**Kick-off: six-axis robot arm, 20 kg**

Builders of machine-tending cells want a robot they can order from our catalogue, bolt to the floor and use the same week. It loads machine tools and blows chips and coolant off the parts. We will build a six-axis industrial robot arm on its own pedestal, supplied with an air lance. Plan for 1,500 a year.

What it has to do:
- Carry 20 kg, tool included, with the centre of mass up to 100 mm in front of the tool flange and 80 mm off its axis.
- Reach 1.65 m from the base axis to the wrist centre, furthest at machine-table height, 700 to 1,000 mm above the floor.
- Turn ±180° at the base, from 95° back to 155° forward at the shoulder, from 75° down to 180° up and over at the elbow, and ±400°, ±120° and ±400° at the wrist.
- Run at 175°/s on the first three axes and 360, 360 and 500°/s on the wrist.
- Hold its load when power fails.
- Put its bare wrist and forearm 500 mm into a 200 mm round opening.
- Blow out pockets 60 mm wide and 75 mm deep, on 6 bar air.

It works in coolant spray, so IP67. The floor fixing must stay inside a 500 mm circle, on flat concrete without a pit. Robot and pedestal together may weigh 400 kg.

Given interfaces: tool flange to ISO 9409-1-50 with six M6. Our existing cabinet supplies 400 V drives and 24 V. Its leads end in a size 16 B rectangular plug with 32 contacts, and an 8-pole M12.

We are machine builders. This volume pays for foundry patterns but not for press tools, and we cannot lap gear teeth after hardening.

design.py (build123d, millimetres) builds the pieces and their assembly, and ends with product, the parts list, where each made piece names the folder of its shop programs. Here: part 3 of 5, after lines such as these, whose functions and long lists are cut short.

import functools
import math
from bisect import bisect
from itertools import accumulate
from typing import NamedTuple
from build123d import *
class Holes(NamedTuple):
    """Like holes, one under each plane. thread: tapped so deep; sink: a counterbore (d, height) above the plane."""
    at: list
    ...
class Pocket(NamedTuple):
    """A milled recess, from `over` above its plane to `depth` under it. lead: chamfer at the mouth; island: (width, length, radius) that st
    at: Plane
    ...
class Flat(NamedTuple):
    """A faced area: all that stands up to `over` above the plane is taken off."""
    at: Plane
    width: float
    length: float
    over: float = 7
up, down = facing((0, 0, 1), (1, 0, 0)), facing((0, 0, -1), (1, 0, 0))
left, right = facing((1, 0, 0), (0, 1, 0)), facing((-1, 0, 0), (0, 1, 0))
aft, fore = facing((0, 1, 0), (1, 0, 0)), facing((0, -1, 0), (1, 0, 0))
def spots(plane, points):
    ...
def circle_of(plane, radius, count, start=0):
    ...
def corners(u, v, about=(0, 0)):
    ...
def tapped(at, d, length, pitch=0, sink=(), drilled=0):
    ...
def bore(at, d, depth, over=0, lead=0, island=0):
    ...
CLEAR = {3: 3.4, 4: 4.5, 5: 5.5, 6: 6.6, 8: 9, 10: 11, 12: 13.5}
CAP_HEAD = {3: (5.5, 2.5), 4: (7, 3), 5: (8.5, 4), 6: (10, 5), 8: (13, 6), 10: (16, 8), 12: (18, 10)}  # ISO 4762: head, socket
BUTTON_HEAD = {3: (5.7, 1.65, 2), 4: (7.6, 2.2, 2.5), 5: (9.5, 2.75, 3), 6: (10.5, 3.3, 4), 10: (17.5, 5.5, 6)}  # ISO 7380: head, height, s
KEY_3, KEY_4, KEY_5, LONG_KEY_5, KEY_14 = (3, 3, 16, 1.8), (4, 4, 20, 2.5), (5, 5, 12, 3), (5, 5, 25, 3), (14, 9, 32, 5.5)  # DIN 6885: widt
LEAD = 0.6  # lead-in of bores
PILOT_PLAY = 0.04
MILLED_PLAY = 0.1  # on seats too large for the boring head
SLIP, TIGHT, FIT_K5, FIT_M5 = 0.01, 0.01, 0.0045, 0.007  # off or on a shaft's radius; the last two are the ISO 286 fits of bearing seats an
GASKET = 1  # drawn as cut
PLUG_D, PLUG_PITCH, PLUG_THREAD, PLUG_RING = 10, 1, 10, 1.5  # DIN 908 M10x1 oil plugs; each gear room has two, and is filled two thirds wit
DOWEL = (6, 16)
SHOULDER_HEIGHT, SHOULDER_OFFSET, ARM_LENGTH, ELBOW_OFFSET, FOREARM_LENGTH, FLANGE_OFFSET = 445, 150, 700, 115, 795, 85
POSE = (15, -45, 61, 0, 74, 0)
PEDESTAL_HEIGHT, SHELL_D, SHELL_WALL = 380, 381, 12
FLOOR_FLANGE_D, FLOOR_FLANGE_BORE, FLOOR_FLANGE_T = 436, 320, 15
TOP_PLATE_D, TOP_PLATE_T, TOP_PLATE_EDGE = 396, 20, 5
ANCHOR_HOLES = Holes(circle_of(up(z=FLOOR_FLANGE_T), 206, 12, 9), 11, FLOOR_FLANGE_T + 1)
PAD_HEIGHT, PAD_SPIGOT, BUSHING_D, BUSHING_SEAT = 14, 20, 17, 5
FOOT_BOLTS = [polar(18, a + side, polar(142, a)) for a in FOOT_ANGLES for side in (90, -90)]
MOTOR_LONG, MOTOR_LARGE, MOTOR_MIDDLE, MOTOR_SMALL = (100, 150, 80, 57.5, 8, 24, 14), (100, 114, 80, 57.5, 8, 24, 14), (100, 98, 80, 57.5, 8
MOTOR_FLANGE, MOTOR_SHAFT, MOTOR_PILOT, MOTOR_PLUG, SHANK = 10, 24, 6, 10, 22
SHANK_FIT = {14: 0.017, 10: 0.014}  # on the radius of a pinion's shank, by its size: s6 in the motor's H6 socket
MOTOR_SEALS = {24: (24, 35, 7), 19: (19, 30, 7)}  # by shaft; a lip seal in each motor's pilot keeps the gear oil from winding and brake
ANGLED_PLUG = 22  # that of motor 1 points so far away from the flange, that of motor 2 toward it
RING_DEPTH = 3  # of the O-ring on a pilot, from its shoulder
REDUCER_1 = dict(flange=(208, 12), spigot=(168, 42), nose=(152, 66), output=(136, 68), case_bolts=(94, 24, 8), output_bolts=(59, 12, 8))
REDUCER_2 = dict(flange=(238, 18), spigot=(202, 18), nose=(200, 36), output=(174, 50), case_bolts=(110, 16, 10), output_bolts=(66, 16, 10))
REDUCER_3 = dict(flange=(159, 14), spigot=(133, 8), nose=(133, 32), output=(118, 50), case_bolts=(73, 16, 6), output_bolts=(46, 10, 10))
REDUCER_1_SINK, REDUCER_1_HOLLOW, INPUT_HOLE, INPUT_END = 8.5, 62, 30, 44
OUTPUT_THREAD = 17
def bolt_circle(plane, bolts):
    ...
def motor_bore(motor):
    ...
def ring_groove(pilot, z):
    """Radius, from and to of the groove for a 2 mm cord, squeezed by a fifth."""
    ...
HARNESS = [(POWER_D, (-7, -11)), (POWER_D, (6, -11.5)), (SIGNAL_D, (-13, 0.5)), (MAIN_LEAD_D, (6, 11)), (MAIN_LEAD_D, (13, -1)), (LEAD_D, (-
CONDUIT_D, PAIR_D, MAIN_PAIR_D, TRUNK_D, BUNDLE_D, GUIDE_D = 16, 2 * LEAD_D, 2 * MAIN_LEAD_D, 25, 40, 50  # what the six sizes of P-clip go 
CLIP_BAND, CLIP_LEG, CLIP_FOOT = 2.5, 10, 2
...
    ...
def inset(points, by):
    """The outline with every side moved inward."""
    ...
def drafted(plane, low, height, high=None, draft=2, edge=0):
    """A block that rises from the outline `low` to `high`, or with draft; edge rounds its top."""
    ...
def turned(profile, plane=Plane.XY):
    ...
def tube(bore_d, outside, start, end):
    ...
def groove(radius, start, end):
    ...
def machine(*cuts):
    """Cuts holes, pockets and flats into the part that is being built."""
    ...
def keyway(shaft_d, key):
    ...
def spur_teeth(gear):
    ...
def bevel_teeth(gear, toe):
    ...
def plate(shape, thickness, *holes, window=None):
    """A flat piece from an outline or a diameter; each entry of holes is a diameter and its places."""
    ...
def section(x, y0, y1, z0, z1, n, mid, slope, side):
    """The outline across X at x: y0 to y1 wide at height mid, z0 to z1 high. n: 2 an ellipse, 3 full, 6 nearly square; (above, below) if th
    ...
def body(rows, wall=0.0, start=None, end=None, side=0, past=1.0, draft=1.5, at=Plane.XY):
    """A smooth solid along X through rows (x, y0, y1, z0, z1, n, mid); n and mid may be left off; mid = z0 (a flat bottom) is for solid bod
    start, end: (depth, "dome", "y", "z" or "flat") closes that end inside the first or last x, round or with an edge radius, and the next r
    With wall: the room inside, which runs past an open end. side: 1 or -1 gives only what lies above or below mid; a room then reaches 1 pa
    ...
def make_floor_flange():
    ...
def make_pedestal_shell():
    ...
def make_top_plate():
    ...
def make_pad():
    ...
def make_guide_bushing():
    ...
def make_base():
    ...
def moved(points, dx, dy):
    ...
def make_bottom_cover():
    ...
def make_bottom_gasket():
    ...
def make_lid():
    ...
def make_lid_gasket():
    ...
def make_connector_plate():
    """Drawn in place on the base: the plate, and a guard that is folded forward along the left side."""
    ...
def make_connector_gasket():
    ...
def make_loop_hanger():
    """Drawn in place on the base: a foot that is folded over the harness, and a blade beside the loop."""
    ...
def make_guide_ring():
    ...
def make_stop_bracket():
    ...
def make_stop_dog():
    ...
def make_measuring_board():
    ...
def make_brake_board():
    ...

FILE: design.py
# Frame

@functools.cache
def frame_skin():
    shoulder = left(0, -SHOULDER_OFFSET, SHOULDER_HEIGHT)
    with BuildPart() as skin:
        add(body(COLUMN, at=ROWS_UP))
        for way in (1, -1):
            add(drafted(fore(y=LIFTING_EAR_Y), LIFTING_EAR, way * 10, draft=10))
        add(turned(HEAD_DISH, shoulder), mode=Mode.SUBTRACT)
        add(turned(HEAD, shoulder))
        for height in (-44, 4):
            add(drafted(shoulder, HEAD_BOSS, height, edge=3))
        add([drafted(Plane(shoulder * Rot(0, 0, angle)).offset(-8), oblong(20, width, 4, (140, 0)), -36, draft=1, edge=1.5) for angle, width in RIM_PADS])
        add(turned(TURNTABLE))
        for height in (-42, 10):
            add(drafted(left(), STOP_BOSS, height, draft=1.5, edge=5))
        add(drafted(MOTOR_1_SEAT.offset(STOCK), oblong(103, 103, 14), -52, edge=8))
        add(turned([(0, -74), (36, -74, 8), (38, -40), (0, -40)], MOTOR_1_SEAT))
        add(drafted(left(-20), inset(DAMPER_LUG, -1), -53, draft=1.5, edge=3))
        add(turned([(0, -14), (15, -14), (11, 2), (0, 2)], MOTOR_CLIP_SEAT))
    return skin.part


def frame_rooms():
    flange, spigot = REDUCER_2["flange"][0] / 2 - 2, REDUCER_2["spigot"][0] / 2 - STOCK
    return [turned([(0, -70), (36, -70), (37, -17), (spigot - 1, -17), (spigot, STOCK), (flange - 1, STOCK), (flange, 32), (flange - 1, 60), (0, 60)], REDUCER_2_FACE),
            turned([(0, FRAME_FOOT - 50), (46, FRAME_FOOT - 48), (45, GEAR_ROOM_TOP - STOCK, 4), (0, GEAR_ROOM_TOP - STOCK)]),
            drafted(left(-27), COLUMN_ROOM, 55, edge=5), drafted(COLUMN_WINDOW[0], oblong(*COLUMN_WINDOW[1]), -60)]


def make_frame():
    with BuildPart() as frame:
        add(frame_skin())
        add(frame_rooms(), mode=Mode.SUBTRACT)
        machine(*FRAME_CUTS, *CABLE_WAY, *FRAME_HOLES)
    return frame.part


def make_stop_pin():
    with BuildPart() as pin:
        add(turned(STOP_PIN))
        groove(*STOP_PIN_GROOVE)
    return pin.part


def make_harness_bracket():
    inner, outer, wing, width = HARNESS_BRACKET
    with BuildPart() as bracket:
        with BuildSketch(fore()):
            add(outline([(inner, 0), (outer, 0, 2 * PLATE_T), (outer, wing), (outer + PLATE_T, wing), (outer + PLATE_T, PLATE_T, PLATE_T), (inner, PLATE_T)]))
        extrude(amount=width / 2, both=True)
        machine(Holes(spots(down(), HARNESS_BRACKET_SCREWS), CLEAR[6], PLATE_T + 1), HARNESS_BRACKET_THREAD)
    return bracket.part


def make_cable_tube():
    with BuildPart() as guard:
        add(turned(CABLE_TUBE))
        for place in CABLE_TUBE_GROOVES:
            groove(*place)
    return guard.part


def make_tube_flange():
    with BuildPart() as flange:
        add(turned(TUBE_FLANGE))
        groove(*TUBE_FLANGE_GROOVE)
        machine(TUBE_FLANGE_HOLES)
    return flange.part


def make_centre_gear():
    with BuildPart() as gear:
        add(turned(CENTRE_GEAR))
        spur_teeth(CENTRE_TEETH)
        machine(CENTRE_GEAR_HOLES)
    return gear.part


def spur_gear(profile, teeth, key=None):
    with BuildPart() as gear:
        add(turned(profile))
        if key:
            keyway(2 * profile[0][0], key)
        spur_teeth(teeth)
    return gear.part


def make_base_pinion():
    return spur_gear(PINION_1, PINION_1_TEETH)


# Lower arm

@functools.cache
def lower_arm_skin():
    with BuildPart() as skin:
        add(body(ARM_ROWS, at=ROWS_UP))
        add([turned(SHOULDER_HUB, left()), turned(ELBOW_HUB, left(z=ARM_LENGTH))])
        add([turned([(0, -20), (17, -20), (11, 2), (0, 2)], plane) for plane in CLIP_SEATS + TRUNK_CLIP_SEATS[1:]])
        for z, face, web, cover_x, cover_d, reducer in ARM_HUBS:
            r, floor = cover_d / 2, cover_x - web + HUB_WEB + STOCK
            add(turned([(0, floor), (r - 19, floor, 3), (r - 18, 2), (r + 3, 2, 2), (r + 12, 50), (0, 50)], right(cover_x, 0, z)), mode=Mode.SUBTRACT)
            r = reducer["output"][0] / 2 - STOCK
            add(turned([(0, STOCK), (r - 1, STOCK, 3), (r, 32), (0, 32)], left(web, 0, z)), mode=Mode.SUBTRACT)
    return skin.part


def lower_arm_rooms():
    return [body(ARM_ROOM_ROWS, ARM_WALL, start=(28, "flat"), end=(28, "flat"), at=ROWS_UP),
            turned([(0, -12), (CORE_HOLE_D / 2, -12), (CORE_HOLE_D / 2 + 0.5, 0), (CORE_HOLE_D / 2 - 2, 90), (0, 90)], CORE_HOLE),
            *[drafted(plane, oblong(*size), 70, draft=1.5) for plane, size in ARM_WINDOWS]]


def make_lower_arm():
    with BuildPart() as arm:
        add(lower_arm_skin())
        for room in lower_arm_rooms():
            add(room, mode=Mode.SUBTRACT)
        machine(*ARM_CUTS, ARM_BOLT_HOLES, FIXTURE_HOLES, *FIXTURE_SINKS)
    return arm.part


def hub_cover(d):
    return plate(d, SHEET_T, (CLEAR[5], [plane.origin for plane in cover_screws(up(), d)]))


def make_shoulder_cover():
    return hub_cover(SHOULDER_COVER_D)


def make_elbow_cover():
    return hub_cover(ELBOW_COVER_D)

# Elbow

@functools.cache
def elbow_skin():
    with BuildPart() as skin:
        add(drafted(fore(y=CASE_SPLIT + STOCK), GEAR_CASE, CASE_SPLIT + STOCK - CASE_FRONT - 1, draft=1.2, edge=6))
        add(turned(BARREL, aft(z=ELBOW_OFFSET)))
        add(body(WEB_ROWS, draft=0, at=ROWS_UP))
        add(turned(HUB, left()))
        add(drafted(MOTOR_4_SEAT.offset(-6), oblong(84, 84, 10), 6 + STOCK))
        add(turned([(0, -4), (19, -4), (17, 6, 3), (0, 6)], fore(LAY[0], CASE_FRONT, LAY[1])))
        add(drafted(up(z=ELBOW_OFFSET + 45), oblong(52, 52, 8, (0, -200)), BRACKET_PAD + STOCK - ELBOW_OFFSET - 45))
        add(drafted(TERMINAL_SEAT.offset(-12), oblong(32, 148, 8), 12 + STOCK))
        add(drafted(left(-24), STOP_LUG, STOP_3_X + 12, draft=1, edge=2))
        add(drafted(fore(y=CASE_FRONT + 4), WING_RIB, 20, draft=3, edge=2))
    return skin.part


def elbow_rooms():
    boss = drafted(MOTOR_4_SEAT, oblong(82, 82, 8), CASE_FRONT - MOTOR_4_BOSS)
    return [drafted(fore(y=CASE_SPLIT + 10), GEAR_ROOM, CASE_SPLIT + 10 - CASE_FLOOR, draft=1, edge=3) - boss - turned(LAY_BOSS, LAY_SEAT),
            turned([(0, NOSE - 35), (51, NOSE - 35), (52, FRONT_CUP - STOCK), (48, FRONT_CUP - STOCK), (47, REAR_CUP - 34), (40, REAR_CUP - 14), (40, 70), (0, 70)], aft(z=ELBOW_OFFSET)),
            turned([(0, -6), (63, -6), (63.5, STOCK), (77, STOCK), (78, 30), (0, 30)], REDUCER_3_FACE)]


def make_elbow_housing():
    with BuildPart() as housing:
        add(elbow_skin())
        add(elbow_rooms(), mode=Mode.SUBTRACT)
        machine(DRIFT_HOLES, MOTOR_4_FACE, *ELBOW_CUTS, MOTOR_4_WAY, MOTOR_3_THREADS, ELBOW_DAMPER_THREADS)
    return housing.part


def gear_cover_skin():
    with BuildPart() as skin:
        add(drafted(fore(y=COVER_PARTING), inset(GEAR_CASE, -0.5), COVER_PARTING - COVER_FACE + STOCK, draft=1.2))
        add(drafted(fore(y=COVER_PARTING), inset(GEAR_CASE, -0.5), COVER_PARTING - CASE_REAR - STOCK, draft=1.2, edge=5))
        add(drafted(fore(y=COVER_FACE - STOCK), GEAR_ROOM, COVER_FACE - STOCK - COVER_FLOOR, edge=3), mode=Mode.SUBTRACT)
        add(turned([(0, -12), (24, -12), (17, -9.5, 3), (16, STOCK), (0, STOCK)], fore(LAY[0], LAY_END_Y, LAY[1])))
    return skin.part


def make_gear_cover():
    with BuildPart() as cover:
        add(gear_cover_skin())
        machine(*GEAR_COVER_CUTS, GEAR_COVER_HOLES)
    return cover.part


def make_gear_cover_gasket():
    return plate(GEAR_CASE, GASKET, (CLEAR[6], CASE_SCREWS + CASE_DOWELS), window=GEAR_ROOM)


def make_tube_wheel():
    return spur_gear(TUBE_WHEEL, TUBE_TEETH, KEY_14)


def make_spur_wheel():
    return spur_gear(WHEEL, WHEEL_TEETH, KEY_3)


def make_hollow_wheel():
    return spur_gear(HOLLOW_WHEEL, HOLLOW_WHEEL_TEETH, KEY_5)


def make_long_pinion():
    return spur_gear(LONG_PINION, MOTOR_TEETH)


def make_short_pinion():
    return spur_gear(SHORT_PINION, MOTOR_6_TEETH)


def make_lay_shaft():
    with BuildPart() as shaft:
        add(turned(LAY_SHAFT))
        groove(*LAY_GROOVE)
        machine(LAY_KEYSEAT, LAY_THREAD)
        spur_teeth(LAY_TEETH)
    return shaft.part


def make_valve_bracket():
    x0, x1, bend = BRACKET_UPRIGHT[0][0], BRACKET_UPRIGHT[1][0], BRACKET_PAD + 2 * BRACKET_T
    with BuildPart() as bracket:
        with BuildSketch(left(x0)):
            add(outline([(BRACKET_FRONT, BRACKET_PAD), (BRACKET_Y + BRACKET_T, BRACKET_PAD, 2 * BRACKET_T), (BRACKET_Y + BRACKET_T, bend + 1), (BRACKET_Y, bend + 1),
                         (BRACKET_Y, BRACKET_PAD + BRACKET_T, BRACKET_T), (BRACKET_FRONT, BRACKET_PAD + BRACKET_T)]))
        extrude(amount=x1 - x0)
        extrude(fore(y=BRACKET_Y) * outline(BRACKET_UPRIGHT), -BRACKET_T)
        machine(Holes([up(*p, BRACKET_PAD + BRACKET_T) for p in BRACKET_SCREWS], CLEAR[6], BRACKET_T + 1), BRACKET_THREADS)
    return bracket.part


# Forearm

def forearm_skin():
    rim = section(-6, *FORK_ROWS[-1][1:], math.tan(math.radians(1.5)), 0)
    with BuildPart() as skin:
        extrude(Plane((0, 0, 0), (0, 0, 1), (0, 1, 0)) * Face(rim), WRIST_FLANGE_T + 12, dir=(0, 0, 1))
        draft = [(0, -4), (60, -2), (60, WRIST_FLANGE_T + 2), (0, WRIST_FLANGE_T + 4), (-60, WRIST_FLANGE_T + 2), (-60, -2)]
        extrude(left() * outline(draft), 90, both=True, mode=Mode.INTERSECT)
        add(turned(FOREARM_SKIN))
    return skin.part


def make_forearm():
    with BuildPart() as forearm:
        add(forearm_skin())
        add(turned(FOREARM_ROOM), mode=Mode.SUBTRACT)
        add(turned([*JOURNAL, (0, FOREARM_END + 10), (JOURNAL[0][0], FOREARM_END + 10)]), mode=Mode.SUBTRACT)
        add(tube(2 * FLANGE_BACK_R, 200, WRIST_FLANGE_T, WRIST_FLANGE_T + 6), mode=Mode.SUBTRACT)
        groove(*FOREARM_RELIEF)
        machine(Flat(down(), 170, 170), *FOREARM_SEATS, *FOREARM_HOLES, FOREARM_KEYSEAT)
    return forearm.part


def make_outer_shaft():
    with BuildPart() as shaft:
        add(turned(OUTER_SHAFT))
        for place in OUTER_GROOVES:
            groove(*place)
        machine(*OUTER_KEYSEATS)
    return shaft.part


def make_inner_shaft():
    with BuildPart() as shaft:
        add(turned(INNER_SHAFT))
        machine(*INNER_THREADS, *INNER_KEYSEATS)
    return shaft.part


# Wrist

def fork_throat(stock=0):
    return Solid.extrude(left(stock - FORK_GAP) * outline(FORK_THROAT), (2 * (FORK_GAP - stock), 0, 0))


@functools.cache
def fork_skin():
    with BuildPart() as skin:
        add(body(FORK_ROWS, at=ROWS_AFT))
        add(turned(EARS, left()))
    return skin.part


def fork_rooms():
    width, height, radius = FORK_ROOM
    ear = [(0, 0), (24, 0), (24, EAR_BOSS + STOCK), (44, EAR_BOSS + STOCK, 3), (45, 80), (0, 82)]
    return [fork_throat(), turned(ear, left()), turned(ear, right()), drafted(fore(y=FORK_END + 10), oblong(width - 4, height - 4, radius - 2), FORK_END + 10 - FORK_ROOM_Y - STOCK, draft=1, edge=3)]


def make_wrist_fork():
    with BuildPart() as fork:
        add(fork_skin())
        for room in fork_rooms():
            add(room, mode=Mode.SUBTRACT)
        machine(*FORK_CUTS, TILT_BORE, FAR_LEAD_IN, RETAINERS, OILWAYS)
    return fork.part


def tilt_skin():
    with BuildPart() as skin:
        add(turned(TILT_DISC, left()))
        for way in (1, -1):
            add(drafted(left(), TILT_SNOUT, way * TILT_DISC[-1][1]))
    return skin.part


def make_tilt_housing():
    with BuildPart() as housing:
        add(tilt_skin())
        machine(*TILT_CUTS, *FLANGE_SEATS, *FLANGE_GROOVES, SEAL_LEAD_IN)
    return housing.part


def make_wrist_cover():
    with BuildPart() as cover:
        add(turned(WRIST_COVER))
        machine(WRIST_COVER_HOLES)
    return cover.part


def make_side_gear():
    return spur_gear(SIDE_GEAR, SIDE_TEETH, KEY_4)


def make_inner_gear():
    return spur_gear(INNER_GEAR, SIDE_TEETH, KEY_3)


def make_sleeve_gear():
    return spur_gear(SLEEVE_GEAR, SLEEVE_TEETH, KEY_5)


def make_side_shaft():
    with BuildPart() as shaft:
        add(turned(SIDE_SHAFT))
        groove(*SIDE_SHAFT_NECK)
        machine(SIDE_KEYSEAT, SIDE_SHAFT_THREAD)
        bevel_teeth(CROWN_PINION, CROWN_RUN)
    return shaft.part


def make_tilt_wheel():
    with BuildPart() as wheel:
        add(turned(TILT_WHEEL))
        machine(*TILT_WHEEL_CUTS)
        bevel_teeth(CROWN, CROWN_RUN)
    return wheel.part


def make_roll_wheel():
    with BuildPart() as wheel:
        add(turned(ROLL_WHEEL))
        machine(*ROLL_WHEEL_CUTS)
        keyway(ROLL_WHEEL_BORE, KEY_5)
        bevel_teeth(CROWN, CROWN_RUN)
    return wheel.part


def make_trunnion():
    with BuildPart() as trunnion:
        add(turned(TRUNNION))
        machine(TRUNNION_HOLES)
    return trunnion.part


def make_cross_shaft():
    with BuildPart() as shaft:
        add(turned(CROSS_SHAFT))
        machine(CROSS_KEYSEAT, CROSS_THREAD)
        bevel_teeth(CROSS_BEVEL, BEVEL_RUN)
    return shaft.part


def make_cup_sleeve():
    with BuildPart() as sleeve:
        add(turned(CUP_SLEEVE))
    return sleeve.part


def make_flange_gear():
    with BuildPart() as gear:
        add(turned(FLANGE_GEAR))
        keyway(FLANGE_GEAR_BORE, LONG_KEY_5)
        bevel_teeth(FLANGE_BEVEL, BEVEL_RUN)
    return gear.part


def make_tool_flange():
    with BuildPart() as shaft:
        add(turned(FLANGE_SHAFT))
        machine(FLANGE_KEYSEAT, FLANGE_END_THREAD, *FLANGE_HOLES)
    return shaft.part


# Air lance

def make_adapter():
    with BuildPart() as adapter:
        add(turned(ADAPTER))
        machine(*ADAPTER_HOLES)
    return adapter.part


def make_tool_body():
    with BuildPart() as tool:
        add(turned(TOOL_BODY))
        groove(*TOOL_NECK)
        machine(LANCE_THREAD, *TOOL_BODY_CUTS)
    return tool.part


def make_lance():
    with BuildPart() as lance:
        add(turned(LANCE))
        groove(*LANCE_RELIEF)
        machine(LANCE_BORE, *NOZZLE_HOLES)
    return lance.part


# Bought parts

@functools.cache
def cap_screw(d, length):
    head, socket = CAP_HEAD[d]
    with BuildPart() as screw:
        add(turned([(0, -length), (d / 2, -length, -0.1 * d), (d / 2, 0), (head / 2, 0), (head / 2, d, -0.1 * d), (0, d)]))
        with BuildSketch(up(z=d)):
            RegularPolygon(socket / 2, 6, major_radius=False)
        extrude(amount=-0.55 * d, mode=Mode.SUBTRACT)
    return screw.part


@functools.cache
def button_screw(d, length):
    head, height, socket = BUTTON_HEAD[d]
    with BuildPart() as screw:
        add(turned([(0, -length), (d / 2, -length, -0.1 * d), (d / 2, 0), (head / 2, 0), (head / 2, 0.2 * height), (0.3 * head, height), (0, height)]))
        with BuildSketch(up(z=height)):
            RegularPolygon(socket / 2, 6, major_radius=False)
        extrude(amount=-0.6 * height, mode=Mode.SUBTRACT)
    return screw.part


def set_screw(d, length):
    with BuildPart() as screw:
        add(turned([(0, -length), (d / 2, -length, -0.1 * d), (d / 2, 0), (0, 0)]))
        with BuildSketch():
            RegularPolygon(d / 4, 6, major_radius=False)
        extrude(amount=-0.6 * d, mode=Mode.SUBTRACT)
    return screw.part


def washer(bore_d, outside, thickness):
    return tube(bore_d, outside, 0, thickness)


def pin(d, length):
    return turned([(0, 0), (d / 2, 0, -0.1 * d), (d / 2, length, -0.1 * d), (0, length)])


def hexagon(across, height, bore_d):
    with BuildPart() as nut:
        with BuildSketch():
            RegularPolygon(across / 2, 6, major_radius=False)
            Circle(bore_d / 2, mode=Mode.SUBTRACT)
        extrude(amount=height)
    return nut.part


def parallel_key(key):
    """A key, placed in its seat under the plane of the shaft's crown."""
    width, height, length, depth = key
    with BuildPart() as bar:
        with BuildSketch():
            SlotOverall(length, width)
        extrude(amount=height)
        chamfer(bar.edges().group_by(Axis.Z)[0] + bar.edges().group_by(Axis.Z)[-1], 0.2 if width < 5 else 0.3)
    return Pos(0, 0, -depth) * Rot(0, 0, 90) * bar.part


def circlip(radius, start, end, outside):
    with BuildPart() as clip:
        add(tube(2 * radius, outside, 0, end - start - 0.1))
        with Locations((-radius, 0, 0)):
            Box(outside / 2, outside / 7, 4, mode=Mode.SUBTRACT)
    return clip.part


def bore_circlip(undercut):
    """It lies under the plane of its groove."""
    with BuildPart() as clip:
        add(tube(0.83 * undercut.d, undercut.d, 0.1 - undercut.width, 0))
        with Locations((0, undercut.d / 2, 0)):
            Box(undercut.d / 5, undercut.d / 2, 6, mode=Mode.SUBTRACT)
    return clip.part


def ring_nut():
    d, outside, width, _ = RING_NUT
    with BuildPart() as nut:
        add(turned([(d / 2, 0), (outside / 2, 0, -2.5), (outside / 2, width, -0.5), (d / 2, width)]))
        with PolarLocations(outside / 2, 4):
            Box(5, 6, 3 * width, mode=Mode.SUBTRACT)
    return nut.part


def pilot_ring(pilot, cord=RING_CORD):
    """An O-ring, as it sits squeezed in the groove of a pilot."""
    with BuildPart() as ring:
        Torus((pilot - cord) / 2, cord / 2)
    return ring.part


def wrist_ring():
    with BuildPart() as ring:
        with BuildSketch(fore(FORK_RING[0] / 2)):
            Circle(RING_CORD / 2)
        sweep(path=outline(oblong(*FORK_RING)).outer_wire())
    return ring.part

@functools.cache
def ball_bearing(size, rows=1, snap_ring=0):
    """Outer ring, and inner ring with the balls. snap_ring: the height at which one stands round the outer ring."""
    inside, outside, width = size[0] / 2, size[1] / 2, size[2]
    middle, land, ball = (inside + outside) / 2, 0.3 * (outside - inside), 0.27 * (outside - inside)
    levels = [(0, 0, width * (k + 0.5) / rows) for k in range(rows)]
    with BuildPart() as outer:
        add(turned([(outside - land, 0), (outside, 0, -0.3), (outside, width, -0.3), (outside - land, width)]))
        if snap_ring:
            add(tube(size[1] - 1, SNAP_RING[0], snap_ring, snap_ring + SNAP_RING[1]))
        with Locations(*levels):
            Torus(middle, ball + 0.02, mode=Mode.SUBTRACT)
    with BuildPart() as inner:
        add(turned([(inside, 0, -0.3), (inside + land, 0), (inside + land, width), (inside, width, -0.3)]))
        with Locations(*levels):
            Torus(middle, ball)
    return outer.part, inner.part


@functools.cache
def taper_bearing(size):
    """Cup with its back on z = 0, and cone with the rollers."""
    inside, outside, (width, cone, cup) = size[0] / 2, size[1] / 2, size[2:]
    low, high = outside - 0.42 * (outside - inside), outside - 0.18 * (outside - inside)
    return (turned([(low, 0), (outside, 0, -1), (outside, cup), (high, cup), (low, 2)]),
            turned([(inside, width - cone), (low - 3, width - cone), (low - 0.03, 2.01), (high - 0.03, cup), (inside + 8, width - 2), (inside + 8, width), (inside, width, -1)]))


@functools.cache
def needle_bearing(size):
    """Drawn cup, which is oversize until it is pressed in, and the needles in their cage."""
    inside, outside, width, needle, count, wall = size
    middle, room = (inside + needle) / 2, width - 2 * wall
    with BuildPart() as cup:
        Cylinder(outside / 2 + 2 * SLIP, width)
        fillet(cup.edges().filter_by(GeomType.CIRCLE), 0.8 * wall)
        Cylinder(outside / 2 - wall, room, mode=Mode.SUBTRACT)
        Cylinder(inside / 2 + 0.2 * needle, width, mode=Mode.SUBTRACT)
    with BuildPart() as needles:
        Cylinder(middle + 0.25 * needle, room - 0.2)
        Cylinder(middle - 0.2 * needle, room, mode=Mode.SUBTRACT)
        with PolarLocations(middle, count):
            Cylinder(needle / 2 - 0.01, room - 0.4 * needle - 0.6)
    return [Pos(0, 0, width / 2) * half.part for half in (cup, needles)]


def shaft_seal(size):
    """Its air side lies on z = 0."""
    r, room, width = size[0] / 2, (size[1] - size[0]) / 2, size[2]
    return turned([(r + a * room, b * width) for a, b in ((0.25, 0), (1, 0), (1, 0.9), (0.93, 1), (0.74, 1), (0.72, 0.28), (0.36, 0.28), (0.4, 0.95), (0.25, 0.95), (0, 0.72), (0.23, 0.28))])


def sealing_cap():
    r = B6905[1] / 2
    return turned([(0, 0), (r, 0), (r, 7, -0.5), (r - 2, 7), (r - 2, 2), (0, 2)])


def oil_plug():
    with BuildPart() as plug:
        add(turned([(0, -8), (PLUG_D / 2, -8, -0.6), (PLUG_D / 2, 0), (7, 0), (7, 3, -0.4), (0, 3)]))
        with BuildSketch(up(z=3)):
            RegularPolygon(2.5, 6, major_radius=False)
        extrude(amount=-5, mode=Mode.SUBTRACT)
    return plug.part


@functools.cache
def servomotor(motor):
    """Stator with its case, rotor, brake, resolver and end cap. The flange's face is z = 0, and the shaft points to -z."""
    side, length, pilot, bolts, screw, shaft, socket = motor
    room, magnets, cap, brake = 0.42 * side, (0.25 if motor == MOTOR_SMALL else 0.33) * side, length - 20, length - 40
    with BuildPart() as stator:
        extrude(outline(oblong(side, side, 10)), MOTOR_FLANGE)
        with BuildSketch(up(z=MOTOR_FLANGE)) as across:
            RectangleRounded(side - 2, side - 2, 6)
            with PolarLocations(bolts + 3, 4, 45):
                Circle(CAP_HEAD[screw][0] / 2 + 4, mode=Mode.SUBTRACT)
        extrude(amount=cap - MOTOR_FLANGE)
        add(turned([(0, -MOTOR_PILOT), ((pilot - PILOT_PLAY) / 2, -MOTOR_PILOT, -0.5), ((pilot - PILOT_PLAY) / 2, 0), (0, 0)]))
        groove(*ring_groove(motor_bore(motor), -RING_DEPTH))
        add(turned([(0, -10), (shaft / 2 + 0.03, -10), (shaft / 2 + 0.03, 10), (magnets + 0.5, 10), (magnets + 0.5, brake), (room, brake), (room, cap), (0, cap)]), mode=Mode.SUBTRACT)
        machine(Holes(circle_of(up(z=MOTOR_FLANGE), bolts, 4, 45), CLEAR[screw], MOTOR_FLANGE + 1), bore(down(z=-MOTOR_PILOT), *MOTOR_SEALS[shaft][1:], lead=LEAD))
        with Locations(*[fore(y, 1 - side / 2, z) if motor == MOTOR_LONG else right(1 - side / 2, y, z) for y, z in corners(0.22 * side, cap / 2 - 12, (0, cap / 2 + 5))]):
            Cylinder(2.2, 0.8, align=ON_PLANE)  # screw heads
    rotor = turned([(socket / 2, -MOTOR_SHAFT), (shaft / 2, -MOTOR_SHAFT, -0.5), (shaft / 2, 10.05), (magnets, 10.05), (magnets, brake - 0.05), (7, brake - 0.05), (7, cap + 10), (0, cap + 10),
                    (0, SHANK + 1 - MOTOR_SHAFT), (socket / 2, SHANK + 1 - MOTOR_SHAFT)])
    with BuildPart() as end_cap:
        extrude(Pos(0, 0, cap - MOTOR_FLANGE) * across.sketch, length - cap)
        chamfer(end_cap.edges().group_by(Axis.Z)[-1], 2)
        with Locations((0, 0, cap)):
            Cylinder(room, 15, align=ON_PLANE, mode=Mode.SUBTRACT)
        machine(Holes(circle_of(up(z=length), 0.38 * side, 4), 6, 1.5, point=170))  # sunk screw heads
        plug, angled = left(side / 2 - 1, 0, length - 11), motor in (MOTOR_LONG, MOTOR_LARGE)
        add(turned([(0, -4), (8.5, -4), (8.5, MOTOR_PLUG + 8.5 * angled, -1), (0, MOTOR_PLUG + 8.5 * angled)], plug))
        if angled:
            add(turned([(0, 0), (7.2, 0), (7.2, ANGLED_PLUG, -1), (0, ANGLED_PLUG)], (up if motor == MOTOR_LONG else down)(*plug.offset(MOTOR_PLUG).origin)))
    return stator.part, rotor, tube(14.06, 2 * room, brake, cap), tube(14.4, 52, cap, cap + 12), end_cap.part


def motor_seal(place, motor):
    size = MOTOR_SEALS[motor[5]]
    return on(place, down(z=size[2] - MOTOR_PILOT)) * shaft_seal(size)


def reducer_case(size):
    (flange, thickness), (spigot, back), (nose, front), output = size["flange"], size["spigot"], size["nose"], size["output"][0] / 2 + 0.03
    with BuildPart() as case:
        add(turned([(output, -back), ((spigot - PILOT_PLAY) / 2, -back, -1), ((spigot - PILOT_PLAY) / 2, 0), (flange / 2, 0), (flange / 2, thickness, -1), (nose / 2, thickness), (nose / 2, front, -1),
                    (output, front), (output, front - 6), (output + 4, front - 10), (output + 4, 4), (output, 0)]))
        groove(*ring_groove(spigot, -RING_DEPTH))
    return case.part


def reducer_output(size, hollow):
    back, front, (d, end) = size["spigot"][1], size["nose"][1], size["output"]
    r = (d - PILOT_PLAY) / 2
    return turned([(hollow / 2, -back), (r, -back), (r, 0), (r + 4, 4), (r + 4, front - 10), (r, front - 6), (r, end, -1), (hollow / 2, end)])


def hollow_reducer():
    """Case, output and hollow input of axis 1."""
    size, seat = REDUCER_1, CENTRE_GEAR_Z - BASE_HEIGHT
    back, end, r = size["spigot"][1], size["output"][1], REDUCER_1_HOLLOW / 2 - 0.03
    with BuildPart() as case:
        add(reducer_case(size))
        machine(Holes(bolt_circle(up(z=size["flange"][1] - REDUCER_1_SINK), size["case_bolts"]), CLEAR[8], 6, sink=(14.5, REDUCER_1_SINK)))
        machine(Holes([Plane(Rot(0, 0, angle) * left(size["nose"][0] / 2, 0, 59).location) for angle in (-55, -30)], 7, 1.5, point=170))  # sunk screw heads
    with BuildPart() as output:
        add([reducer_output(size, REDUCER_1_HOLLOW), tube(80, GEAR_ROOM_D - PILOT_PLAY, end, end + 2 * RING_DEPTH)])
        groove(*ring_groove(GEAR_ROOM_D, end + RING_DEPTH))
        machine(Holes(bolt_circle(down(z=-back), size["output_bolts"]), CLEAR[8], back + end))
        machine(bore(down(z=-back), TUBE_FLANGE_PILOT, 11, lead=LEAD), tapped(bolt_circle(down(z=-back), TUBE_FLANGE_BOLTS), 5, 12))
    with BuildPart() as hollow:
        pilot, inside = (CENTRE_GEAR_BORE - PILOT_PLAY) / 2, INPUT_BORE / 2
        add(turned([(inside, 8 - back), (r + 3, 8 - back), (r + 3, 10.95 - back), (r, 10.95 - back), (r, end + 0.05), (39, end + 0.05), (39, seat), (pilot, seat), (pilot, seat + 6, -0.5), (inside, seat + 6)]))
        machine(tapped(bolt_circle(up(z=seat), CENTRE_GEAR_BOLTS), 5, 12))
    return case.part, output.part, hollow.part


def reducer(size, motor_face):
    """Case, output and input gear of axes 2 and 3; motor_face is where the motor's flange lies."""
    with BuildPart() as case:
        add(reducer_case(size))
        machine(Holes(bolt_circle(up(z=size["flange"][1]), size["case_bolts"]), CLEAR[size["case_bolts"][2]], size["flange"][1]))
    with BuildPart() as output:
        add(reducer_output(size, 0))
        machine(bore(down(z=-size["spigot"][1]), INPUT_HOLE, size["spigot"][1] + INPUT_END + 2))
        machine(tapped(bolt_circle(up(z=size["output"][1]), size["output_bolts"]), size["output_bolts"][2], OUTPUT_THREAD))
    shoulder, shank = motor_face + MOTOR_SHAFT, MOTOR_LARGE[6] / 2 + SHANK_FIT[MOTOR_LARGE[6]]
    return case.part, output.part, turned([(0, shoulder - SHANK), (shank, shoulder - SHANK, -0.6), (shank, shoulder), (INPUT_HOLE / 2 - 0.5, shoulder), (INPUT_HOLE / 2 - 0.5, INPUT_END, -2), (0, INPUT_END)])


def damper():
    with BuildPart() as block:
        add(drafted(up(), oblong(*DAMPER[:2], 3), DAMPER[2], draft=4, edge=2))
        machine(Holes(spots(up(z=DAMPER_BACK), DAMPER_SCREWS), CLEAR[5], DAMPER_BACK, sink=(9.5, DAMPER[2])))
    return block.part


def clip_centre(d):
    return d / 2 + CLIP_LEG, d / 2 + CLIP_BAND


def p_clip(d):
    """A lined P-clip: its screw hole is on the z axis, and what it holds runs along y."""
    offset, height = clip_centre(d)
    with BuildPart() as clip:
        with BuildSketch(fore()):
            with Locations((offset, height)):
                Circle(height)
            with Locations((offset / 2 - 4, CLIP_FOOT / 2)):
                Rectangle(offset + 8, CLIP_FOOT)
            with Locations((offset, height)):
                Circle(d / 2 + 0.1, mode=Mode.SUBTRACT)
        extrude(amount=7.5, both=True)
        Cylinder(CLEAR[6] / 2, 10, mode=Mode.SUBTRACT)
    return clip.part


def socket_outlet(thread, d, height):
    r, mouth = thread[0] / 2, min(d / 2 - 4.5, 10)
    with BuildPart() as outlet:
        add(turned([(0, -14), (r, -14, -1), (r, 0), (d / 2, 0), (d / 2, height - 8), (d / 2 - 3, height - 8), (d / 2 - 3, height, -d / 20), (mouth, height), (mouth, height - 10), (0, height - 10)]))
        with Locations((mouth, 0, height - 10)):
            Box(d / 14, d / 14, 9, align=ON_PLANE)  # the key
    return outlet.part


def power_socket():
    """A bulkhead housing with its insert and the pegs for the plug's levers."""
    with BuildPart() as housing:
        extrude(outline(oblong(*POWER_FLANGE[:2], 4)), POWER_FLANGE[2])
        extrude(outline(oblong(93, POWER_FLANGE[1], 4)), 29)
        extrude(outline(oblong(POWER_CUT_OUT[0] - 4, POWER_CUT_OUT[1] - 1, 3)), -POWER_BACK)
        with Locations(*[fore(x, 0, 18) for x in (-22, 22)]):
            Cylinder(3.5, POWER_FLANGE[1] + 8)
        machine(Pocket(up(z=29), 85, 35, 2, 14), Holes(spots(up(z=POWER_FLANGE[2]), POWER_SCREWS), CLEAR[4], POWER_FLANGE[2]))
    return housing.part


def push_button():
    """Its plunger lies 3 under the rim of a guard collar, which has a slot to drain."""
    with BuildPart() as button:
        add(turned([(0, -PLATE_T - STANDOFF), (4, -PLATE_T - STANDOFF), (4, -9), (5, -9), (5, 0), (8, 0), (8, 8, -0.4), (6.5, 8), (6.5, 2), (4.5, 2), (4.5, 5, 1.5), (0, 5)]))
        with Locations((0, 7.5, 2)):
            Box(2, 4, 6, align=ON_PLANE, mode=Mode.SUBTRACT)
        with Locations(*[(side * BUTTON_PINS / 2, 0, -PLATE_T - STANDOFF) for side in (1, -1)]):
            Cylinder(0.55, 3, align=UNDER_PLANE)
    return button.part


def battery():
    with BuildPart() as pack:
        extrude(outline(oblong(*BATTERY[:2], 4)), -BATTERY[2])
        machine(tapped(spots(up(), BATTERY_SCREWS), 3, 5))
    return pack.part


def ring_terminal():
    with BuildPart() as terminal:
        add(plate(oblong(20, 10, 4.5, (-5, 0)), TERMINAL_T, (5.3, [(0, 0)])))
        add(turned([(0, 0), (2.2, 0), (2.2, 9), (0, 9)], right(-8, 0, 2.4)))
    return terminal.part


def grommet():
    return plate(BUNDLE_D + 1, BULKHEAD_T, *[(d, [place]) for d, place in HARNESS])


def terminal_box():
    """A die-cast box with a screwed lid, two lugs and seven glands."""
    width, length, height = TERMINAL_BOX
    with BuildPart() as box:
        extrude(outline(oblong(width, length, 6)), height - 6)
        add(drafted(up(z=height - 6), oblong(width + 2, length + 2, 7), 6, edge=2))
        add(plate(oblong(22, length + 32, 6), TERMINAL_LUG, (CLEAR[6], TERMINAL_SCREWS)))
        add([turned([(0, -1), (d / 2 + 4, -1), (d / 2 + 4, GLAND_LENGTH, -1.5), (0, GLAND_LENGTH)], plane) for plane, d in TERMINAL_GLANDS])
        machine(Holes(spots(up(z=height), corners(width / 2 - 6, length / 2 - 6)), 7, 1.5, point=170))  # sunk screw heads
    return box.part


def conduit_holder():
    with BuildPart() as holder:
        extrude(outline(oblong(*HOLDER[:2], 4)), HOLDER[2])
        with Locations(left(0, 0, HOLDER[2] / 2)):
            Cylinder(CONDUIT_D / 2 + 0.5, HOLDER[0], mode=Mode.SUBTRACT)
        machine(Holes(spots(up(z=BLOCK_GRIP), HOLDER_SCREWS), CLEAR[4], BLOCK_GRIP, sink=(8, 30)))
    return holder.part


def valve_block():
    """A junction box with its air valve; the glands stand on its front."""
    with BuildPart() as block:
        extrude(outline(oblong(*VALVE_BLOCK[:2], 4)), VALVE_BLOCK[2])
        with Locations(*spots(up(z=VALVE_BLOCK[2]), GLANDS)):
            Cylinder(6, GLAND_LENGTH, align=ON_PLANE)
        with Locations(right(-VALVE_BLOCK[0] / 2, HOLDER_AT[1] - VALVE_BLOCK_AT[1], HOLDER[2] / 2)):
            Cylinder(11, 3.5, align=ON_PLANE)
        with Locations((-20, VALVE_BLOCK[1] / 2, 22)):
            Box(16, 18, 24, align=(Align.CENTER, Align.MIN, Align.CENTER))  # the solenoid
        machine(Holes(spots(up(z=BLOCK_GRIP), VALVE_BLOCK_SCREWS), CLEAR[4], BLOCK_GRIP, sink=(8, 30)))
    return block.part


def tool_valve():
    """A manifold valve: its outlet is at the origin, its hose fitting on one long side."""
    with BuildPart() as valve:
        extrude(outline(oblong(*TOOL_VALVE[:2], 3, (0, TOOL_VALVE[1] / 2 - 9))), TOOL_VALVE[2])
        with Locations((0, 27, 0)):
            Box(40, 40, 1.5, align=(Align.CENTER, Align.MIN, Align.MIN), mode=Mode.SUBTRACT)
        with Locations(right(-TOOL_VALVE[0] / 2, 0, 18), right(-TOOL_VALVE[0] / 2, 16, 18)):
            Cylinder(5.5, 10, align=ON_PLANE)
        machine(Holes(spots(up(z=BLOCK_GRIP - 4), VALVE_SCREWS), CLEAR[4], BLOCK_GRIP, sink=(8, 20)), Holes([down()], AIR_BORE, 19), Holes([right(-TOOL_VALVE[0] / 2 - 10, 0, 18)], 4, 25))
    return valve.part


def nozzle():
    with BuildPart() as jet:
        add(hexagon(12, 7, 3))
        add(turned([(1.5, -5.5), (4, -5.5, -0.5), (4, 0), (5, 0), (5, 15, -2), (1.5, 15)]))
    return jet.part


# Places

def on(link, plane, turn=0):
    return link * plane.location * Rot(0, 0, turn)


def point(place, x=0, y=0, z=0):
    return (place * Pos(x, y, z)).position


def way(place, x=0, y=0, z=1):
    return point(place, x, y, z) - place.position


def each(link, planes, piece, lift=0):
    return [link * plane.offset(lift).location * piece for plane in planes]


def meshed(first, first_teeth, second, second_teeth, contact):
    """Turns the second gear's place until a gap faces the first one's tooth; gives that place and the second's turns for one of the first."""
    here, there = (Plane(place).to_local_coords(contact) for place in (first, second))
    sense = math.copysign(1, way(first, -here.Y, here.X, 0).dot(way(second, -there.Y, there.X, 0)))
    ratio = sense * first_teeth.teeth / second_teeth.teeth
    turn = math.degrees(math.atan2(there.Y, there.X) - ratio * math.atan2(here.Y, here.X)) + 180 / second_teeth.teeth
    return second * Rot(0, 0, turn % (360 / second_teeth.teeth)), ratio


def spur_pair(first, first_teeth, second, second_teeth):
    toward = second.position - first.position
    toward = (toward - way(first) * toward.dot(way(first))).normalized()
    return meshed(first, first_teeth, second, second_teeth, first.position + toward * first_teeth.pitch)


def bevel_pair(first, first_teeth, second, second_teeth):
    return meshed(first, first_teeth, second, second_teeth, point(first, z=first_teeth.heel(0)[1]) + way(second) * first_teeth.heel(0)[0])


BASE = Pos(0, 0, PEDESTAL_HEIGHT + PAD_HEIGHT)
FRAME = BASE * Rot(0, 0, POSE[0])
ARM = FRAME * Pos(0, -SHOULDER_OFFSET, SHOULDER_HEIGHT) * Rot(POSE[1], 0, 0)
ELBOW = ARM * Pos(0, 0, ARM_LENGTH) * Rot(POSE[2], 0, 0)
WRIST = ELBOW * Pos(0, -FOREARM_LENGTH, ELBOW_OFFSET) * Rot(0, -POSE[3], 0)
TILT = WRIST * Rot(POSE[4], 0, 0)
FLANGE = on(TILT, fore(), POSE[5])
TOOL = FLANGE * Pos(0, 0, FLANGE_OFFSET)
FOREARM = on(WRIST, aft(y=FORK_END))


def in_case(spot, y):
    return on(ELBOW, aft(spot[0], y, spot[1]))


def names(piece, *numbers):
    """Copies of a piece: all from 1 to one number, or from the first number to the second."""
    return [f"{piece}-{k}" for k in range(numbers[0] if len(numbers) > 1 else 1, numbers[-1] + 1)]


if __name__ == "__main__":
    FLIP = Rot(180, 0, 0)
    bottom, lid, rear = BASE * Pos(0, 0, -GASKET), BASE * Pos(0, 0, BASE_HEIGHT + GASKET), BASE * Pos(0, BOX_END + GASKET + PLATE_T, 0)
    measuring_posts, brake_posts = moved(MEASURING_BOARD_HOLES, 0, MEASURING_BOARD_Y), moved(BRAKE_BOARD_HOLES, 0, BRAKE_BOARD_Y)
    panel = on(BASE, fore(y=BOX_END + GASKET))
    reducer_at = [on(BASE, up(z=BASE_HEIGHT)), on(FRAME, REDUCER_2_FACE), on(ELBOW, REDUCER_3_FACE)]
    output_at = [on(FRAME, up(z=BASE_HEIGHT)), on(ARM, right(REDUCER_2_SEAT)), on(ARM, right(REDUCER_3_SEAT, 0, ARM_LENGTH))]
    reducers = [hollow_reducer(), reducer(REDUCER_2, REDUCER_2_SEAT - MOTOR_2_PAD), reducer(REDUCER_3, REDUCER_3_SEAT - MOTOR_3_PAD)]
    motor_at = [on(FRAME, MOTOR_1_SEAT), on(FRAME, MOTOR_2_SEAT), on(ELBOW, MOTOR_3_SEAT, 180), on(ELBOW, MOTOR_4_SEAT, -90), on(ELBOW, MOTOR_5_SEAT), on(ELBOW, MOTOR_6_SEAT, -90)]
    motor_sizes = [MOTOR_LONG, MOTOR_LARGE, MOTOR_MIDDLE, MOTOR_SMALL, MOTOR_SMALL, MOTOR_SMALL]
    long, large, middle, small = (servomotor(size) for size in motor_sizes[:4])

    centre_gear, tube_flange = on(FRAME, up(z=CENTRE_GEAR_Z)), on(FRAME, up(z=REDUCER_1_BACK))
    pinion_1, ratio_1 = spur_pair(centre_gear, CENTRE_TEETH, motor_at[0] * Pos(0, 0, -PINION_1_REACH), PINION_1_TEETH)
    tube_wheel = FOREARM * Pos(0, 0, REAR_CONE)
    lay_shaft, lay_ratio = spur_pair(tube_wheel, TUBE_TEETH, in_case(LAY, LAY_BEARING_Y), LAY_TEETH)
    pinion_4, ratio_4 = spur_pair(lay_shaft, WHEEL_TEETH, motor_at[3] * Pos(0, 0, -LONG_REACH), MOTOR_TEETH)
    tilt_wheel = on(TILT, left(SIDE))
    tilt_pinion, tilt_ratio = bevel_pair(tilt_wheel, CROWN, on(WRIST, aft(SIDE), CLOCKING[0]), CROWN_PINION)
    outer_shaft, outer_ratio = spur_pair(tilt_pinion, SIDE_TEETH, FOREARM, SLEEVE_TEETH)
    pinion_5, ratio_5 = spur_pair(outer_shaft, WHEEL_TEETH, motor_at[4] * Pos(0, 0, -LONG_REACH), MOTOR_TEETH)
    flange_gear = FLANGE * FLIP
    cross_shaft, cross_ratio = bevel_pair(flange_gear, FLANGE_BEVEL, on(TILT, right(), CLOCKING[1]), CROSS_BEVEL)
    roll_wheel = cross_shaft * Pos(0, 0, SIDE)
    roll_pinion, roll_ratio = bevel_pair(roll_wheel, CROWN, on(WRIST, aft(-SIDE)), CROWN_PINION)
    inner_shaft, inner_ratio = spur_pair(roll_pinion, SIDE_TEETH, FOREARM, SIDE_TEETH)
    pinion_6, ratio_6 = spur_pair(inner_shaft, WHEEL_TEETH, motor_at[5] * Pos(0, 0, -SHORT_REACH), MOTOR_6_TEETH)

    side_shafts = [tilt_pinion, roll_pinion]
    ears = [on(WRIST, left()), on(WRIST, right())]
    shaft_ends = [*(place * Pos(0, 0, SIDE_END) for place in side_shafts), on(inner_shaft, down(z=INNER_FROM)), on(inner_shaft, up(z=INNER_TO))]
    front_taper, rear_taper = in_case(AXIS_4, FRONT_CUP) * FLIP, in_case(AXIS_4, REAR_CUP)
    shaft_bearings, shaft_seals = [up(z=BEARING_DEPTH), up(z=FOREARM_END - SHAFT_SHOULDER)], [down(z=SEAL_DEPTH), up(z=FOREARM_END - SEAL_DEPTH)]
    shaft_needles, inner_seals = [down(z=OUTER_FROM + NEEDLE_SEAT), up(z=OUTER_TO - NEEDLE_SEAT)], [down(z=OUTER_FROM + 0.5), up(z=OUTER_TO - 0.5)]
    tilt_bearing = ball_bearing(B61809, snap_ring=EAR_BOSS - TILT_BEARING_X)
    flange_bearing, gear_bearing = (on(TILT, aft(y=y)) for y in FLANGE_BEARING_Y)
    oil_plugs = [on(link, plane) for link, planes in ((FRAME, HEAD_PLUGS + TURNTABLE_PLUGS), (ELBOW, HUB_PLUGS + COVER_PLUGS), (WRIST, FORK_PLUGS), (TILT, TILT_PLUGS)) for plane in planes]
    dampers = [on(link, plane) for link, planes in ((FRAME, DAMPER_SEATS), (ELBOW, ELBOW_DAMPER_SEATS)) for plane in planes]
    base_clip, guide_clip, motor_clip, lead_clip = on(BASE, BASE_CLIP_SEAT), on(BASE, GUIDE_CLIP_SEAT, 180), on(FRAME, MOTOR_CLIP_SEAT), on(ELBOW, LEAD_CLIP_SEAT, 180)
    trunk_clips, conduit_clips = ([on(FRAME, first), *(on(ARM, plane) for plane in others)] for first, others in zip(FRAME_CLIP_SEATS, (TRUNK_CLIP_SEATS, CLIP_SEATS)))
    clips = dict(zip([*names("Conduit clip", 3), *names("Harness clip", 3), "Base clip-1", "Lead clip-1", "Guide clip-1", "Main lead clip-1"], [*conduit_clips, *trunk_clips, base_clip, lead_clip, guide_clip, motor_clip]))
    hub_covers = [right(SHOULDER_COVER_X), right(ELBOW_COVER_X, 0, ARM_LENGTH)]
    side_gear, spur_wheel, long_pinion, side_shaft, guide_bushing, dowel = make_side_gear(), make_spur_wheel(), make_long_pinion(), make_side_shaft(), make_guide_bushing(), pin(*DOWEL)

    assembly = Compound(children=[
        Pos(0, 0, 0) * make_floor_flange(),  # Floor flange-1
        Pos(0, 0, FLOOR_FLANGE_T) * make_pedestal_shell(),  # Pedestal shell-1
        Pos(0, 0, PEDESTAL_HEIGHT - TOP_PLATE_T) * make_top_plate(),  # Top plate-1
        *each(Pos(0, 0, PEDESTAL_HEIGHT), spots(up(), FOOT_BOLTS), make_pad()),  # Pad
        *each(Pos(0, 0, 0), ANCHOR_HOLES.at, pin(10, 34), -FLOOR_FLANGE_T),  # Anchor stud
        *each(Pos(0, 0, 0), ANCHOR_HOLES.at, hexagon(16, 8.4, 10)),  # Anchor nut
        *each(BASE, spots(up(), FOOT_BOLTS[::4]), guide_bushing, -BUSHING_SEAT),  # Guide bushing

        BASE * make_base(),  # Base-1
        *each(BASE, spots(up(z=FOOT_T), FOOT_BOLTS), washer(13, 24, 2.5)),  # Base washer
        *each(BASE, spots(up(z=FOOT_T), FOOT_BOLTS), cap_screw(12, 50), 2.5),  # Base bolt
        bottom * make_bottom_gasket(),  # Bottom gasket-1
        bottom * Pos(0, 0, -SHEET_T) * make_bottom_cover(),  # Bottom cover-1
        lid * Pos(0, 0, -GASKET) * make_lid_gasket(),  # Lid gasket-1
        lid * make_lid(),  # Lid-1
        panel * make_connector_gasket(),  # Connector gasket-1
        BASE * make_connector_plate(),  # Connector plate-1
        *each(bottom, [down(*p) for p in BOTTOM_SCREWS], button_screw(5, 10), SHEET_T),  # Cover screw
        *each(lid, spots(up(), LID_SCREWS), button_screw(5, 12), PLATE_T),  # Plate screw
        *each(rear, [aft(x, 0, z) for x, z in REAR_SCREWS], button_screw(5, 12)),  # Plate screw
        on(BASE, POWER_SEAT) * power_socket(),  # Power socket-1
        *each(BASE, POWER_THREADS.at, button_screw(4, 8), POWER_FLANGE[2]),  # Socket screw
        on(panel, down(*SIGNAL_SOCKET, -PLATE_T)) * socket_outlet(SIGNAL_THREAD, 18, 14),  # Signal socket-1
        lid * Pos(*CUSTOMER_SOCKET, PLATE_T) * socket_outlet(SOCKET_THREAD, 42, 36),  # Customer socket-1
        *each(lid, spots(up(), BUTTONS), push_button(), PLATE_T),  # Brake button
        panel * Pos(*SIGNAL_SOCKET) * hexagon(19, 3, SIGNAL_THREAD[0]),  # Signal nut-1
        on(lid, down(*CUSTOMER_SOCKET)) * hexagon(28, 3.5, SOCKET_THREAD[0]),  # Socket nut-1
        *each(lid, [down(*p) for p in BUTTONS], hexagon(12, 2, BUTTON_THREAD[0])),  # Button nut
        on(panel, down(*EARTH_STUD, -PLATE_T)) * button_screw(5, 12),  # Earth screw-1
        panel * Pos(*EARTH_STUD) * ring_terminal(),  # Earth terminal-1

        panel * Pos(*EARTH_STUD, TERMINAL_T) * hexagon(8, 4.7, 5),  # Earth nut-1
        bottom * Pos(0, MEASURING_BOARD_Y, STANDOFF) * make_measuring_board(),  # Measuring board-1
        lid * Pos(*BATTERY_AT) * battery(),  # Battery-1
        lid * Pos(0, BRAKE_BOARD_Y, -STANDOFF - BOARD_T) * make_brake_board(),  # Brake board-1
        *each(bottom, spots(up(), measuring_posts), hexagon(5.5, STANDOFF, 3)),  # Standoff
        *each(lid, spots(up(), brake_posts), hexagon(5.5, STANDOFF, 3), -STANDOFF),  # Standoff
        *each(bottom, [down(*p) for p in measuring_posts], button_screw(3, 8), SHEET_T),  # Standoff screw
        *each(lid, spots(up(), brake_posts + moved(BATTERY_SCREWS, *BATTERY_AT)), button_screw(3, 8), PLATE_T),  # Standoff screw
        *each(bottom, spots(up(), measuring_posts), button_screw(3, 6), STANDOFF + BOARD_T),  # Board screw
        *each(lid, [down(*p) for p in brake_posts], button_screw(3, 6), STANDOFF + BOARD_T),  # Board screw

        reducer_at[0] * reducers[0][0],  # Base reducer case-1
        output_at[0] * reducers[0][1],  # Base reducer output-1
        output_at[0] * reducers[0][2],  # Base reducer input-1
        reducer_at[0] * Pos(0, 0, -RING_DEPTH) * pilot_ring(REDUCER_1["spigot"][0] + MILLED_PLAY),  # Base reducer O-ring-1
        FRAME * Pos(0, 0, FRAME_FOOT + RING_DEPTH) * pilot_ring(GEAR_ROOM_D),  # Frame O-ring-1
        *each(reducer_at[0], bolt_circle(up(), REDUCER_1["case_bolts"]), cap_screw(8, 20), REDUCER_1["flange"][1] - REDUCER_1_SINK),  # Base reducer screw
        *each(output_at[0], bolt_circle(down(), REDUCER_1["output_bolts"]), cap_screw(8, 120), REDUCER_1["spigot"][1]),  # Frame bolt
        centre_gear * make_centre_gear(),  # Centre gear-1
        *each(centre_gear, CENTRE_GEAR_HOLES.at, cap_screw(5, 25)),  # Centre gear screw
        FRAME * make_frame(),  # Frame-1
        *each(FRAME, LIFTING_THREAD.at, button_screw(10, 16)),  # Blanking screw
        on(FRAME, up(z=GEAR_ROOM_TOP)) * make_cable_tube(),  # Cable tube-1
        *[FRAME * Pos(0, 0, GEAR_ROOM_TOP + z) * pilot_ring(CABLE_TUBE_SEAT[0]) for z in CABLE_TUBE_RINGS],  # Cable tube O-ring
        tube_flange * make_tube_flange(),  # Tube flange-1
        tube_flange * Pos(0, 0, RING_DEPTH) * pilot_ring(TUBE_FLANGE_PILOT),  # Tube flange O-ring-1
        *each(tube_flange, TUBE_FLANGE_HOLES.at, cap_screw(5, 16)),  # Tube flange screw
        on(BASE, GROMMET_SEAT.offset(BULKHEAD_T)) * FLIP * grommet(),  # Grommet-1
        BASE * make_loop_hanger(),  # Loop hanger-1
        *each(BASE, HANGER_SEAT_THREADS.at, cap_screw(6, 16), PLATE_T),  # Hanger screw, thread lock
        BASE * Pos(0, 0, GUIDE_Z) * make_guide_ring(),  # Guide ring-1
        on(FRAME, STOP_PIN_SEAT) * make_stop_pin(),  # Stop pin-1
        on(on(FRAME, STOP_PIN_SEAT), right(-STOP_PIN_GROOVE[0] - PIN_SCREW[1], 0, -PIN_SCREW_DEPTH)) * set_screw(*PIN_SCREW),  # Pin screw-1
        *each(BASE, spots(STOP_AT, STOP_SCREWS), guide_bushing, -BUSHING_SEAT),  # Guide bushing
        on(BASE, STOP_AT) * make_stop_bracket(),  # Stop bracket-1
        on(BASE, STOP_AT) * make_stop_dog(),  # Stop dog-1
        *each(BASE, spots(STOP_AT, STOP_BUFFERS), plate(oblong(*STOP_BUFFER[:2], DOG_CORNER), STOP_BUFFER[2])),  # Stop buffer
        *each(on(BASE, STOP_AT), STOP_BRACKET_CUTS[-1].at, cap_screw(8, 30)),  # Stop screw
        *[place * damper() for place in dampers],  # Damper
        *[copy for place in dampers for copy in each(place, spots(up(), DAMPER_SCREWS), cap_screw(5, 10), DAMPER_BACK)],  # Damper screw
        pinion_1 * make_base_pinion(),  # Base pinion-1
        motor_at[0] * long[0],  # Base motor stator-1
        motor_at[0] * long[1],  # Base motor rotor-1
        motor_at[0] * long[2],  # Base motor brake-1
        motor_at[0] * long[3],  # Base motor resolver-1
        motor_at[0] * long[4],  # Base motor cap-1
        motor_at[1] * large[0],  # Main motor stator-1
        motor_at[1] * large[1],  # Main motor rotor-1
        motor_at[1] * large[2],  # Main motor brake-1
        motor_at[1] * large[3],  # Main motor resolver-1
        motor_at[1] * large[4],  # Main motor cap-1
        *[motor_seal(place, MOTOR_LARGE) for place in motor_at[:3]],  # Main motor seal
        *[copy for place in motor_at[:3] for copy in each(place, circle_of(up(), MOTOR_LARGE[3], 4, 45), cap_screw(8, 20), MOTOR_FLANGE)],  # Main motor screw
        *[place * Pos(0, 0, -RING_DEPTH) * pilot_ring(MOTOR_LARGE[2]) for place in motor_at[:3]],  # Main motor O-ring

        reducer_at[1] * reducers[1][0],  # Shoulder reducer case-1
        output_at[1] * reducers[1][1],  # Shoulder reducer output-1
        reducer_at[1] * reducers[1][2],  # Shoulder reducer input-1
        reducer_at[1] * Pos(0, 0, -RING_DEPTH) * pilot_ring(REDUCER_2["spigot"][0] + MILLED_PLAY),  # Shoulder reducer O-ring-1
        *each(reducer_at[1], bolt_circle(up(), REDUCER_2["case_bolts"]), cap_screw(10, 35), REDUCER_2["flange"][1]),  # Shoulder reducer screw
        ARM * make_lower_arm(),  # Lower arm-1
        *each(output_at[1], bolt_circle(up(), REDUCER_2["output_bolts"]), cap_screw(10, 30), REDUCER_2["output"][1] + HUB_WEB),  # Arm screw
        *each(output_at[2], bolt_circle(up(), REDUCER_3["output_bolts"]), cap_screw(10, 30), REDUCER_3["output"][1] + HUB_WEB),  # Arm screw
        on(ARM, hub_covers[0]) * make_shoulder_cover(),  # Shoulder cover-1
        on(ARM, hub_covers[1]) * make_elbow_cover(),  # Elbow cover-1
        *each(ARM, cover_screws(hub_covers[0], SHOULDER_COVER_D) + cover_screws(hub_covers[1], ELBOW_COVER_D), button_screw(5, 10), SHEET_T),  # Cover screw
        on(FRAME, HARNESS_BRACKET_AT) * make_harness_bracket(),  # Harness bracket-1
        *each(FRAME, spots(-HARNESS_BRACKET_AT, HARNESS_BRACKET_SCREWS), cap_screw(6, 12)),  # Bracket screw
        *[place * p_clip(CONDUIT_D) for place in conduit_clips],  # Conduit clip
        *[place * p_clip(TRUNK_D) for place in trunk_clips],  # Harness clip
        base_clip * p_clip(BUNDLE_D),  # Base clip-1
        lead_clip * p_clip(PAIR_D),  # Lead clip-1
        guide_clip * p_clip(GUIDE_D),  # Guide clip-1
        motor_clip * p_clip(MAIN_PAIR_D),  # Main lead clip-1
        *[place * Pos(0, 0, CLIP_FOOT) * cap_screw(6, 10) for place in clips.values()],  # Clip screw

        reducer_at[2] * reducers[2][0],  # Elbow reducer case-1
        output_at[2] * reducers[2][1],  # Elbow reducer output-1
        reducer_at[2] * reducers[2][2],  # Elbow reducer input-1
        reducer_at[2] * Pos(0, 0, -RING_DEPTH) * pilot_ring(REDUCER_3["spigot"][0] + MILLED_PLAY),  # Elbow reducer O-ring-1
